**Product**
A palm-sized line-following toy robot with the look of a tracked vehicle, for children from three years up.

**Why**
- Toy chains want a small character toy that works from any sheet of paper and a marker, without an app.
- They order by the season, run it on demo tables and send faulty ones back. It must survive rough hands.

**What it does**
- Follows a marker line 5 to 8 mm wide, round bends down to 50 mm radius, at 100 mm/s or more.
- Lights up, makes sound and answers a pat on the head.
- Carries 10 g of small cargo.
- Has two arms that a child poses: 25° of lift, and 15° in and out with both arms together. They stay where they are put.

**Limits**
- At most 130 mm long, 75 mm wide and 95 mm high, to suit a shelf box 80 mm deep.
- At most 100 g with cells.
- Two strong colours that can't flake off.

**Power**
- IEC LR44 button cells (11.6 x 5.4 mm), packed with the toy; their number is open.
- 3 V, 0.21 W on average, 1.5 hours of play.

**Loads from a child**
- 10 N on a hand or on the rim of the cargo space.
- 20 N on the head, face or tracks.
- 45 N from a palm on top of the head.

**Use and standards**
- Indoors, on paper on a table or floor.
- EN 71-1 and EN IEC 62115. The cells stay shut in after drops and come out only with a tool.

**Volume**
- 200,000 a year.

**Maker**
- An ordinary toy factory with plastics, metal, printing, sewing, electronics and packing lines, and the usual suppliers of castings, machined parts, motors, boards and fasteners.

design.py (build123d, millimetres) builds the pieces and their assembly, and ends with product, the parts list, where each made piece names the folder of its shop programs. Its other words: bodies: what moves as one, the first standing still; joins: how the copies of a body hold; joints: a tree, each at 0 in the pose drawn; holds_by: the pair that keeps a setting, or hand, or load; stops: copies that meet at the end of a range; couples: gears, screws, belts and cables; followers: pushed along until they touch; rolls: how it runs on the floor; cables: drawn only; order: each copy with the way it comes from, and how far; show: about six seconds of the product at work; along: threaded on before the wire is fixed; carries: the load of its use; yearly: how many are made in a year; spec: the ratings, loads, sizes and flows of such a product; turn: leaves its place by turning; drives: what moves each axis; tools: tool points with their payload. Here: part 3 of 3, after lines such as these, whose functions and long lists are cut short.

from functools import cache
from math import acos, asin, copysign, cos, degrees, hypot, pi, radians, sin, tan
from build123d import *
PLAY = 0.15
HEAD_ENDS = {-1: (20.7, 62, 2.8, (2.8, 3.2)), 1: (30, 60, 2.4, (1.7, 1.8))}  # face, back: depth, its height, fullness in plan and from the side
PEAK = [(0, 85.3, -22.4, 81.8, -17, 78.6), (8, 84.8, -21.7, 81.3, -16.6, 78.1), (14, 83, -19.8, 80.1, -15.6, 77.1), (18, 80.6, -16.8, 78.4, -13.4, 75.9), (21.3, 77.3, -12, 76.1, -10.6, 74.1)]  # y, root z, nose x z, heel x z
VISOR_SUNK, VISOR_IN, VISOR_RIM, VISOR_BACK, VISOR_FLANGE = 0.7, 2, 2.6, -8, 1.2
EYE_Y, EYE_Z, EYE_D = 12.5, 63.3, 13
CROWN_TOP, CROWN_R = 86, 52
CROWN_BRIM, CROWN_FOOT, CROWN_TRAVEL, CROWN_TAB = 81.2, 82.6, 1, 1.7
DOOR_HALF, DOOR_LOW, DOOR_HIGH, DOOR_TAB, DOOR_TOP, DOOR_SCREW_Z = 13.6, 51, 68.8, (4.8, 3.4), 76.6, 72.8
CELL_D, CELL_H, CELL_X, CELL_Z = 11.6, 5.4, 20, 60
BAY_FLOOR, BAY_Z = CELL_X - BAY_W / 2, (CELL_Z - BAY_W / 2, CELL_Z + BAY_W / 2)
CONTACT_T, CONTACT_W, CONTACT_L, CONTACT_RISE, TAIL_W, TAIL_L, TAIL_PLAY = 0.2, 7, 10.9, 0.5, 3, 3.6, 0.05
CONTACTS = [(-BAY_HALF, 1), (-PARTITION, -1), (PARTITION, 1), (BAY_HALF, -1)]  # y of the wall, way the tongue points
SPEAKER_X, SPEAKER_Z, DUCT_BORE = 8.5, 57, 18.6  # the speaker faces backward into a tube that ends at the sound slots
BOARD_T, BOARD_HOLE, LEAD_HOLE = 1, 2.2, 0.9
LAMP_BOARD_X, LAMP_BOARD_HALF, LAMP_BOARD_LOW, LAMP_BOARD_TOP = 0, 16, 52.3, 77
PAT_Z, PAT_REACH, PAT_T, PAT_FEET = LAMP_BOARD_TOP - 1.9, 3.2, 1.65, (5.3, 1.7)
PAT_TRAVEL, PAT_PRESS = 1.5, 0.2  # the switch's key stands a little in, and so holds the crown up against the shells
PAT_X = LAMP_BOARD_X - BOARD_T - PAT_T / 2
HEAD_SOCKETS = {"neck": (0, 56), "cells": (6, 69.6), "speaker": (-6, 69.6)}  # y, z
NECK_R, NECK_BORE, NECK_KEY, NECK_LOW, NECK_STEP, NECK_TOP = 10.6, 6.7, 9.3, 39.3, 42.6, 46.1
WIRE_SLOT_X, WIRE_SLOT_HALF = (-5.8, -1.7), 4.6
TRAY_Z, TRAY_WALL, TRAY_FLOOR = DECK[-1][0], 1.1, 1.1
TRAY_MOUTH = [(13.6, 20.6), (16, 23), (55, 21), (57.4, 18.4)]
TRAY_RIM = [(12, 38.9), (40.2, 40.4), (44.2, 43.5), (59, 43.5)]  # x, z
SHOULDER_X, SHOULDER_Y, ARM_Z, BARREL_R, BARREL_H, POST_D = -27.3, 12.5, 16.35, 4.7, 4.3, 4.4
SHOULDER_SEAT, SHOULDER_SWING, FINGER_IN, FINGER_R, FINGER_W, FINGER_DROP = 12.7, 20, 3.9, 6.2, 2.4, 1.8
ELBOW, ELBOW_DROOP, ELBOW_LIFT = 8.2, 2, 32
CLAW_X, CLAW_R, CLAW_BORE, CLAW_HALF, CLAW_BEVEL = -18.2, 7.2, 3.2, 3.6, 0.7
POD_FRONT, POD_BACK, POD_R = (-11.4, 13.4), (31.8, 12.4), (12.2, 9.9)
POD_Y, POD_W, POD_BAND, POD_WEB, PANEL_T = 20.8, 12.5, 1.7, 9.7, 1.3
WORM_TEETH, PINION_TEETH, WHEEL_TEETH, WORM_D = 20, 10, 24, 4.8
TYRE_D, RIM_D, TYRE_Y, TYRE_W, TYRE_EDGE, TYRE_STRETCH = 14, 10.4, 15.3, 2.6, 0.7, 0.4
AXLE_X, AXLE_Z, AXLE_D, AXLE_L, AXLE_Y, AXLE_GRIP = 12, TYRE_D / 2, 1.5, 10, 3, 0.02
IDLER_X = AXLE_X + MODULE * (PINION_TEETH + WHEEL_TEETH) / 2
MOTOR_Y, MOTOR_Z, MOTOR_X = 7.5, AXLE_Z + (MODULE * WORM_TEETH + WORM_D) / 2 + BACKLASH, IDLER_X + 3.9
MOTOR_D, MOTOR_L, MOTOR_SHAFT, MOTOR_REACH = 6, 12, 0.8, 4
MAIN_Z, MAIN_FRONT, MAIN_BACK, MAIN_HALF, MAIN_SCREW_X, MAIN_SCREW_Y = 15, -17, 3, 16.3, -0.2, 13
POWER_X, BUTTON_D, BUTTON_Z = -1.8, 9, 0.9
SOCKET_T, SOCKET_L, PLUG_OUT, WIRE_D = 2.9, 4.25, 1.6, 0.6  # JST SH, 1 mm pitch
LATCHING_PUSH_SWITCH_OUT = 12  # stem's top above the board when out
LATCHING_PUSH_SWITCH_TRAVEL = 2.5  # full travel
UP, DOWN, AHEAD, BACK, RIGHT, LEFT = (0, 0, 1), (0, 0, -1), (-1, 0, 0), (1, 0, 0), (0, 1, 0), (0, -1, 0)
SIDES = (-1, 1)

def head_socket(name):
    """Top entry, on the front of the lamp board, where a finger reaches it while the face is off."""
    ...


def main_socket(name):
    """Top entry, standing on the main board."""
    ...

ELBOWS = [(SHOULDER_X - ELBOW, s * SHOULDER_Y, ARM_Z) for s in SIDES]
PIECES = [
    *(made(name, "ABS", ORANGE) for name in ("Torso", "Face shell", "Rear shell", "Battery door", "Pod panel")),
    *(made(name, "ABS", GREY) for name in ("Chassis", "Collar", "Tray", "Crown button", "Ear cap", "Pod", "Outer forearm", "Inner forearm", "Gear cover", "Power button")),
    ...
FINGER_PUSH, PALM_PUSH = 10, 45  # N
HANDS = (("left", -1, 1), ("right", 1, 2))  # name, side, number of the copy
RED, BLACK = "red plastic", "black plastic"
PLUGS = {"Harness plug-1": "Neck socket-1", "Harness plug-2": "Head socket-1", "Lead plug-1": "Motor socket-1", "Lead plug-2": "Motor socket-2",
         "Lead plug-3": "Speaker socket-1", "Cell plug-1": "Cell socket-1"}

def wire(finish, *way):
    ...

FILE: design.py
def plug_end(seat, across_by):
    """Where a wire enters the back of a plug, and its heading."""
    plane = Plane(seat)
    return plane.from_local_coords((across_by, 0, SOCKET_L + PLUG_OUT)), -plane.z_dir


def motor_lead(name, side, pole):
    y, back = side * MOTOR_Y + pole * 1.2, MOTOR_X + MOTOR_L - 0.4
    end, _ = plug_end(main_socket(name), pole / 2)
    return wire(RED if pole > 0 else "blue plastic", ((back, y, MOTOR_Z), BACK), ((back + 2.6, y, MOTOR_Z + 2.4), UP), ((back - 1.5, y, 19.5), (-1, 0, 0.7)),
                ((14, y, 23), AHEAD), (end + (3, 0, 3), AHEAD), (end, DOWN))


def neck_wire(k, finish):
    """Pole k to pole k, with a loop in the torso that lets it be lifted 25 mm before the plug is pulled."""
    y, x = k - 2.5, sum(WIRE_SLOT_X) / 2
    start, _ = plug_end(main_socket("neck"), y)
    end, heading = plug_end(head_socket("neck"), y)
    loop = [((-4.5, y, 25.2), BACK), ((7, y, 25.2), BACK), ((9.4, y, 27.6), UP), ((7, y, 30), AHEAD), ((x + 2.5, y, 30), AHEAD), ((x, y, 32.5), UP)]
    return wire(finish, (start, UP), *loop, ((x, y, NECK_TOP - 2), UP), (end + (-3, 0, -3), UP), (end, heading))


def head_lead(finish, name, pole, *way):
    """Round the lamp board's edge to its plug."""
    side = copysign(1, HEAD_SOCKETS[name][0])
    end, heading = plug_end(head_socket(name), pole)
    z = end.Z + 1 + 0.8 * pole
    return wire(finish, *way, ((3, side * (LAMP_BOARD_HALF - 1.5), z), (0, side, 0)), ((LAMP_BOARD_X - BOARD_T, side * (LAMP_BOARD_HALF + 1.8), z), AHEAD),
                ((end.X - 3.5, end.Y + side * 3.5, z), (0, -side, 0)), (end, heading))


def tail(k, x=BAY_FLOOR - TAIL_L + 0.6):
    y, way = CONTACTS[k]
    return x, y + way * CONTACT_T / 2, CELL_Z + TAIL_W / 2 - 0.4


def put(*copies, way=UP, travel=30):
    return {"put": list(copies), "from": list(way), "travel": travel}


def first(*copies):
    return {"put": list(copies)}


def copies(name, *numbers):
    return [f"{name}-{n}" for n in numbers]


def plugged(copy, seat):
    return put(copy, way=Plane(seat).z_dir, travel=4)


def hinge(name, on, at, axis, **more):
    return {"name": name, "type": "hinge", "on": on, "moves": name, "at": list(at), "axis": list(axis), **more}


product = {
    "name": "Line-following toy robot",
    "yearly": 200000,
    "pieces": {name: entry for group in PIECES for name, entry in group.items()},
    "bodies": {
        "frame": ["Chassis-1"],
        **{f"{hand} wheel": [f"Wheel-{n}", f"Tyre-{n}", f"Axle-{n}"] for hand, s, n in HANDS},
        **{f"{hand} gear": [f"Compound gear-{n}", f"Axle-{n + 2}"] for hand, s, n in HANDS},
        **{f"{hand} rotor": [f"Worm-{n}", f"Motor shaft-{n}"] for hand, s, n in HANDS},
        **{f"{hand} shoulder": [f"Shoulder barrel-{n}"] for hand, s, n in HANDS},
        **{f"{hand} elbow": [f"Outer forearm-{n}", f"Inner forearm-{n}", f"Arm screw-{n}"] for hand, s, n in HANDS},
        "crown": ["Crown button-1"],
        "pat key": ["Pat switch key-1"],
        "power": ["Power button-1", "Power switch stem-1"],
    },
    "joins": [
        *([f"{a}-{n}", f"{b}-{n}", "press"] for a, b in (("Axle", "Wheel"), ("Worm", "Motor shaft")) for n in (1, 2)),
        *([f"Tyre-{n}", f"Wheel-{n}", "press"] for n in (1, 2)),  # stretched on by 4%
        *([f"Axle-{n + 2}", f"Compound gear-{n}", "press"] for n in (1, 2)),
        *([f"Pod panel-{n}", f"Pod-{n}", "glue"] for n in (1, 2)),  # solvent on the panel's back; its pegs only place it
        *([f"Pod-{n}", "Chassis-1", "glue"] for n in (1, 2)),  # solvent in the keys' grooves
        ["Visor-1", "Face shell-1", "glue"],  # solvent on its flange
        ["Power button-1", "Power switch stem-1", "press"],
        *(["Diffuser-1", copy, "press"] for copy in copies("Eye lamp", 1, 2)),
        ["Door insert-1", "Rear shell-1", "press"],  # pushed in hot, so that the plastic flows round its knurl
        ["Speaker gasket-1", "Rear shell-1", "glue"],
        *([copy, "Rear shell-1", "press"] for copy in copies("Cell contact", 1, 2, 3, 4)),
        *([copy, "Main board-1", "solder"] for copy in ("Power switch-1", "Neck socket-1", *copies("Motor socket", 1, 2), *copies("Infrared emitter", 1, 2), *copies("Line sensor", 1, 2))),
        *([copy, "Lamp board-1", "solder"] for copy in ("Pat switch-1", "Head socket-1", "Cell socket-1", "Speaker socket-1", *copies("Eye lamp", 1, 2))),
        *([a, b, "press"] for a, b in PLUGS.items()),  # held by their contacts and detents, and pulled out by hand
    ],
    "joints": [
        *(hinge(f"{hand} wheel", "frame", (AXLE_X, s * TYRE_Y, AXLE_Z), (0, -1, 0)) for hand, s, n in HANDS),
        *(hinge(f"{hand} gear", "frame", (IDLER_X, s * MOTOR_Y, AXLE_Z), (0, -1, 0)) for hand, s, n in HANDS),
        *(hinge(f"{hand} rotor", "frame", (MOTOR_X, s * MOTOR_Y, MOTOR_Z), AHEAD) for hand, s, n in HANDS),
        *(hinge(f"{hand} shoulder", "frame", (SHOULDER_X, s * SHOULDER_Y, ARM_Z), (0, 0, s), range=[-SHOULDER_SWING, SHOULDER_SWING], holds_by=["Chassis-1", f"Shoulder barrel-{n}"]) for hand, s, n in HANDS),
        *(hinge(f"{hand} elbow", f"{hand} shoulder", ELBOWS[n - 1], RIGHT, range=[0, ELBOW_LIFT], holds_by=[f"Inner forearm-{n}", f"Shoulder barrel-{n}"]) for hand, s, n in HANDS),
        {"name": "crown", "type": "slide", "on": "frame", "moves": "crown", "at": [PAT_X, 0, PAT_Z + PAT_REACH], "axis": DOWN, "range": [0, CROWN_TRAVEL], "holds_by": ["Pat switch key-1", "Crown button-1"]},
        {"name": "pat key", "type": "slide", "on": "frame", "moves": "pat key", "at": [PAT_X, 0, PAT_Z], "axis": DOWN, "range": [-PAT_PRESS, PAT_TRAVEL - PAT_PRESS]},
        {"name": "power", "type": "slide", "on": "frame", "moves": "power", "at": [POWER_X, 0, MAIN_Z - LATCHING_PUSH_SWITCH_OUT], "axis": UP, "range": [0, LATCHING_PUSH_SWITCH_TRAVEL]},
    ],
    "stops": [
        *({"joint": f"{hand} shoulder", "at": at, "between": [f"Shoulder barrel-{n}", "Chassis-1"]} for hand, s, n in HANDS for at in (-SHOULDER_SWING, SHOULDER_SWING)),
        *({"joint": f"{hand} elbow", "at": at, "between": [f"Outer forearm-{n}", f"Shoulder barrel-{n}"]} for hand, s, n in HANDS for at in (0, ELBOW_LIFT)),
        *({"joint": "crown", "at": at, "between": ["Crown button-1", "Rear shell-1"]} for at in (0, CROWN_TRAVEL)),  # pressed home, it leaves the switch 0.3 of its travel
        *({"joint": "pat key", "at": at, "between": ["Pat switch key-1", "Pat switch-1"]} for at in (-PAT_PRESS, PAT_TRAVEL - PAT_PRESS)),
        *({"joint": "power", "at": at, "between": ["Power switch stem-1", "Power switch-1"]} for at in (0, LATCHING_PUSH_SWITCH_TRAVEL)),
    ],
    "followers": [{"joint": "pat key", "between": ["Pat switch key-1", "Crown button-1"], "toward": -1}],
    "couples": [
        *({"follows": f"{hand} gear", "drive": f"{hand} wheel", "ratio": -WHEEL_TEETH / PINION_TEETH, "between": [f"Compound gear-{n}", f"Wheel-{n}"]} for hand, s, n in HANDS),
        *({"follows": f"{hand} rotor", "drive": f"{hand} gear", "ratio": -WORM_TEETH, "between": [f"Worm-{n}", f"Compound gear-{n}"]} for hand, s, n in HANDS),
    ],
    # 48 to 1 at 30% efficiency. Skid and axles ask for 0.3 mN m at the wheel, which a motor gives on 22 mA, pulsed to 8,000 rpm: 165 rpm and 120 mm/s.
    # Fully on, both wheels give 1 mN m at 120 rpm (54 mA each on the 2.1 V that the cells then leave), and 1.7 mN m at stall (85 mA each on 1.7 V).
    "drives": [{"joint": f"{hand} wheel", "by": [f"Motor can-{n}", f"Motor shaft-{n}"], "rated": 0.001, "peak": 0.0017, "speed": 990} for hand, s, n in HANDS],
    "rolls": {"along": AHEAD, "wheels": [[f"{hand} wheel", f"Tyre-{n}"] for hand, s, n in HANDS]},
    "tools": [{"on": "Tray-1", "at": [35, 0, TRAY_Z + TRAY_FLOOR], "payload_kg": 0.01}],
    "carries": [{"on": ["Tray-1"], "newtons": 0.1}],
    # Supply: two pairs of LR44 cells, 3 V, about 0.12 Ah at this drain. Each pair's plus runs from its inner contact to a Schottky diode on the lamp board,
    # so that neither can charge the other, and on through a resettable 0.2 A fuse. From there BAT goes down the neck to the MOSFET Q3 (4 A), which the
    # power switch turns on and off; that is also the stop. Ground returns to the outer contacts.
    # VCC, behind Q3: 2.4 V and 0.07 A running (motors 44 mA, step-up converter 16, speaker 8 on average); 0.19 A with both motors stalled, at 1.7 V
    # on new cells and 1.5 V on used ones.
    # +3V3, from the step-up converter U2, which holds it down to 0.9 V on VCC: controller, line sensors and eye lamps, 10 mA on average and 30 at most.
    # Motors: low-side MOSFETs Q1 and Q2 on the main board (4 A), each by two leads and a plug. No brakes or encoders: the worms hold, the line steers.
    # Line sensors: on the main board. The controller flashes each emitter, and takes the receiver's reading with the flash from that without.
    # Eye lamps, speaker and pat switch: on the lamp board, over the neck harness (BAT, VCC, ground, eyes, sound, pat). All wires are 32 AWG, 0.5 A.
    "cables": [
        *(motor_lead(hand, s, pole) for hand, s, n in HANDS for pole in SIDES),
        *(neck_wire(k, finish) for k, finish in enumerate((RED, "orange plastic", BLACK, "blue plastic", "yellow plastic", "white plastic"))),
        *(head_lead(RED, "cells", pole, (tail(k), UP), ((SPEAKER_X + 1.9 + pole / 2, 0, SPEAKER_Z + DUCT_BORE / 2 + 0.5), UP), ((8, 4, 70.6 + 0.8 * pole), (-0.6, 1, 0))) for k, pole in ((1, -1), (2, 1))),
        head_lead(BLACK, "cells", 0, (tail(3), UP), ((9, 11.5, 68), (-1, -0.3, 1)), ((5.8, 11.4, 70.4), (-1, 0.4, 0.2))),
        wire(BLACK, (tail(0, BAY_FLOOR - 1.9), UP), ((BAY_FLOOR - 1.9, -8, 68.6), RIGHT), ((BAY_FLOOR - 1.9, 8, 68.6), RIGHT), (tail(3, BAY_FLOOR - 1.9), DOWN)),
        *(head_lead("white plastic", "speaker", pole / 2, ((SPEAKER_X - 3.3, pole, SPEAKER_Z + 6.15), AHEAD), ((2.6, pole, 66), UP), ((3, pole - 4, 70.6 + 0.4 * pole), LEFT)) for pole in SIDES),
    ],
    # The body is closed on its head: the arms drop on the torso's posts, the harness plug drops through slot and neck, and the chassis follows.
    # The head is closed with the robot on its back, so that crown and ears lie in their notches.
    "order": [
        first("Torso-1"),
        put("Collar-1"),
        put("Tray-1"),
        put(*copies("Screw", 5, 6, 7, 8), way=DOWN),
        *({"group": f"{hand} arm", "steps": [first(f"Outer forearm-{n}"), *(put(f"{name}-{n}", way=(0, -s, 0), travel=15) for name in ("Shoulder barrel", "Inner forearm", "Arm screw"))]} for hand, s, n in HANDS),
        put("@left arm", "@right arm", way=DOWN),
        *({"group": f"{hand} gear", "steps": [first(f"Compound gear-{n}"), put(f"Axle-{n + 2}", way=(0, -s, 0))]} for hand, s, n in HANDS),
        *({"group": f"{hand} wheel", "steps": [
            first(f"Wheel-{n}"),
            put(f"Axle-{n}", way=(0, -s, 0)),
            put(f"Tyre-{n}", way=(0, s, 0), travel=10),
            put(f"@{hand} gear", way=BACK),
        ]} for hand, s, n in HANDS),
        *({"group": f"{hand} motor", "steps": [first(f"Motor can-{n}", f"Motor shaft-{n}"), put(f"Worm-{n}", way=AHEAD, travel=10)]} for hand, s, n in HANDS),
        {"group": "main board", "steps": [
            first("Main board-1"),
            put("Neck socket-1", *copies("Motor socket", 1, 2)),
            put(*copies("Infrared emitter", 1, 2), *copies("Line sensor", 1, 2), way=DOWN),
            put("Power switch-1", "Power switch stem-1", way=DOWN),
            put("Power button-1", way=DOWN),
        ]},
        *({"group": f"{hand} pod", "steps": [first(f"Pod-{n}"), put(f"Pod panel-{n}", way=(0, s, 0), travel=10)]} for hand, s, n in HANDS),
        {"group": "chassis", "steps": [
            first("Chassis-1"),
            put("Sensor shroud-1"),
            put("@left wheel", "@right wheel"),
            put("@left motor", "@right motor"),
            put("Gear cover-1"),
            put(*copies("Screw", 1, 2)),
            put("@main board"),
            put(*copies("Screw", 3, 4)),
            put("Harness plug-1", *copies("Lead plug", 1, 2)),
            put("@left pod", "@right pod"),
        ]},
        put("@chassis", way=DOWN, travel=40),
        put(*copies("Screw", 9, 10, 11, 12), way=DOWN),
        {"group": "lamp board", "steps": [
            first("Lamp board-1"),
            put("Head socket-1", "Cell socket-1", "Speaker socket-1", *copies("Eye lamp", 1, 2), way=AHEAD),
            put("Pat switch-1", "Pat switch key-1", way=AHEAD),
        ]},

        {"group": "back of the head", "steps": [
            first("Rear shell-1"),
            put("Door insert-1", *copies("Cell contact", 1, 2, 3, 4), way=BACK),
            put("Speaker basket-1", "Speaker cone-1", "Speaker gasket-1", "Speaker terminals-1", way=AHEAD),
            put("@lamp board", way=AHEAD),
            put(*copies("Screw", 13, 14), way=AHEAD),
            plugged("Cell plug-1", head_socket("cells")),
            plugged("Lead plug-3", head_socket("speaker")),
        ]},
        {"put": ["@back of the head"], "path": [[13, 0, 0], [0, 0, 30]]},
        plugged("Harness plug-2", head_socket("neck")),
        put("Diffuser-1", "Crown button-1", *copies("Ear cap", 1, 2), way=AHEAD),
        {"group": "face", "steps": [first("Face shell-1"), put("Visor-1", way=BACK)]},
        put("@face", way=AHEAD),
        put(*copies("Screw", 15, 16, 17, 18), way=BACK),
        put(*copies("Cell", 1, 3), way=BACK),
        put(*copies("Cell", 2, 4), way=BACK),
        {"group": "door", "steps": [first("Battery door-1"), put("Door washer-1", way=AHEAD, travel=10)]},
        {**put("@door", way=BACK), "turn": {"at": [25, 0, DOOR_LOW + PLAY], "axis": RIGHT, "angle": 12}},
        put("Door screw-1", way=BACK),  # cuts through the washer, and stays in the door from then on
    ],
    "show": [
        {"move": {"power": 1.5, "crown": CROWN_TRAVEL}, "seconds": 0.3},
        {"light": True, "move": {"crown": 0}, "seconds": 0.3},
        {"move": {"roll": 90}, "seconds": 1.5, "steady": True},
        {"move": {"left elbow": 30, "right elbow": 30, "left shoulder": -SHOULDER_SWING, "right shoulder": -SHOULDER_SWING}, "seconds": 1},
        {"move": {"left shoulder": 16, "right shoulder": 16}, "seconds": 0.8},
        {"move": {"roll": 180}, "seconds": 1.5, "steady": True},
        {"move": {"left elbow": 0, "right elbow": 0, "left shoulder": 0, "right shoulder": 0}, "seconds": 0.8},
    ],
    "spec": {
        "size": [118, 68, 86], "grams": 75, "volts": 3, "watts": 0.21, "run_hours": 1.5,
        "loads": [  # a child's finger: 10 N on a claw or the tray's lip, 20 N on the head, the visor or a pod's edge; a palm, 45 N on the crown
            *({"on": "Outer forearm-1", "newtons": FINGER_PUSH, "way": way, "at": [SHOULDER_X - ELBOW + CLAW_X, -SHOULDER_Y - 2, ARM_Z + 5]} for way in (DOWN, RIGHT)),
            {"on": "Tray-1", "newtons": FINGER_PUSH, "way": DOWN, "at": [TRAY_MOUTH[-1][0] - 1, 0, TRAY_RIM[-1][1]]},
            {"on": "Face shell-1", "newtons": 2 * FINGER_PUSH, "way": BACK, "at": [PEAK[0][2], 0, PEAK[0][3]]},
            {"on": "Visor-1", "newtons": 2 * FINGER_PUSH, "way": BACK, "at": [VISOR_SUNK - HEAD_ENDS[-1][0], 0, EYE_Z]},
            {"on": "Pod-1", "newtons": 2 * FINGER_PUSH, "way": DOWN, "at": [POD_FRONT[0], 1 - POD_Y - POD_W, POD_FRONT[1] + POD_R[0]]},
            {"on": "Crown button-1", "newtons": PALM_PUSH, "way": DOWN, "at": [PAT_X, 0, CROWN_TOP]},
        ],
    },
}
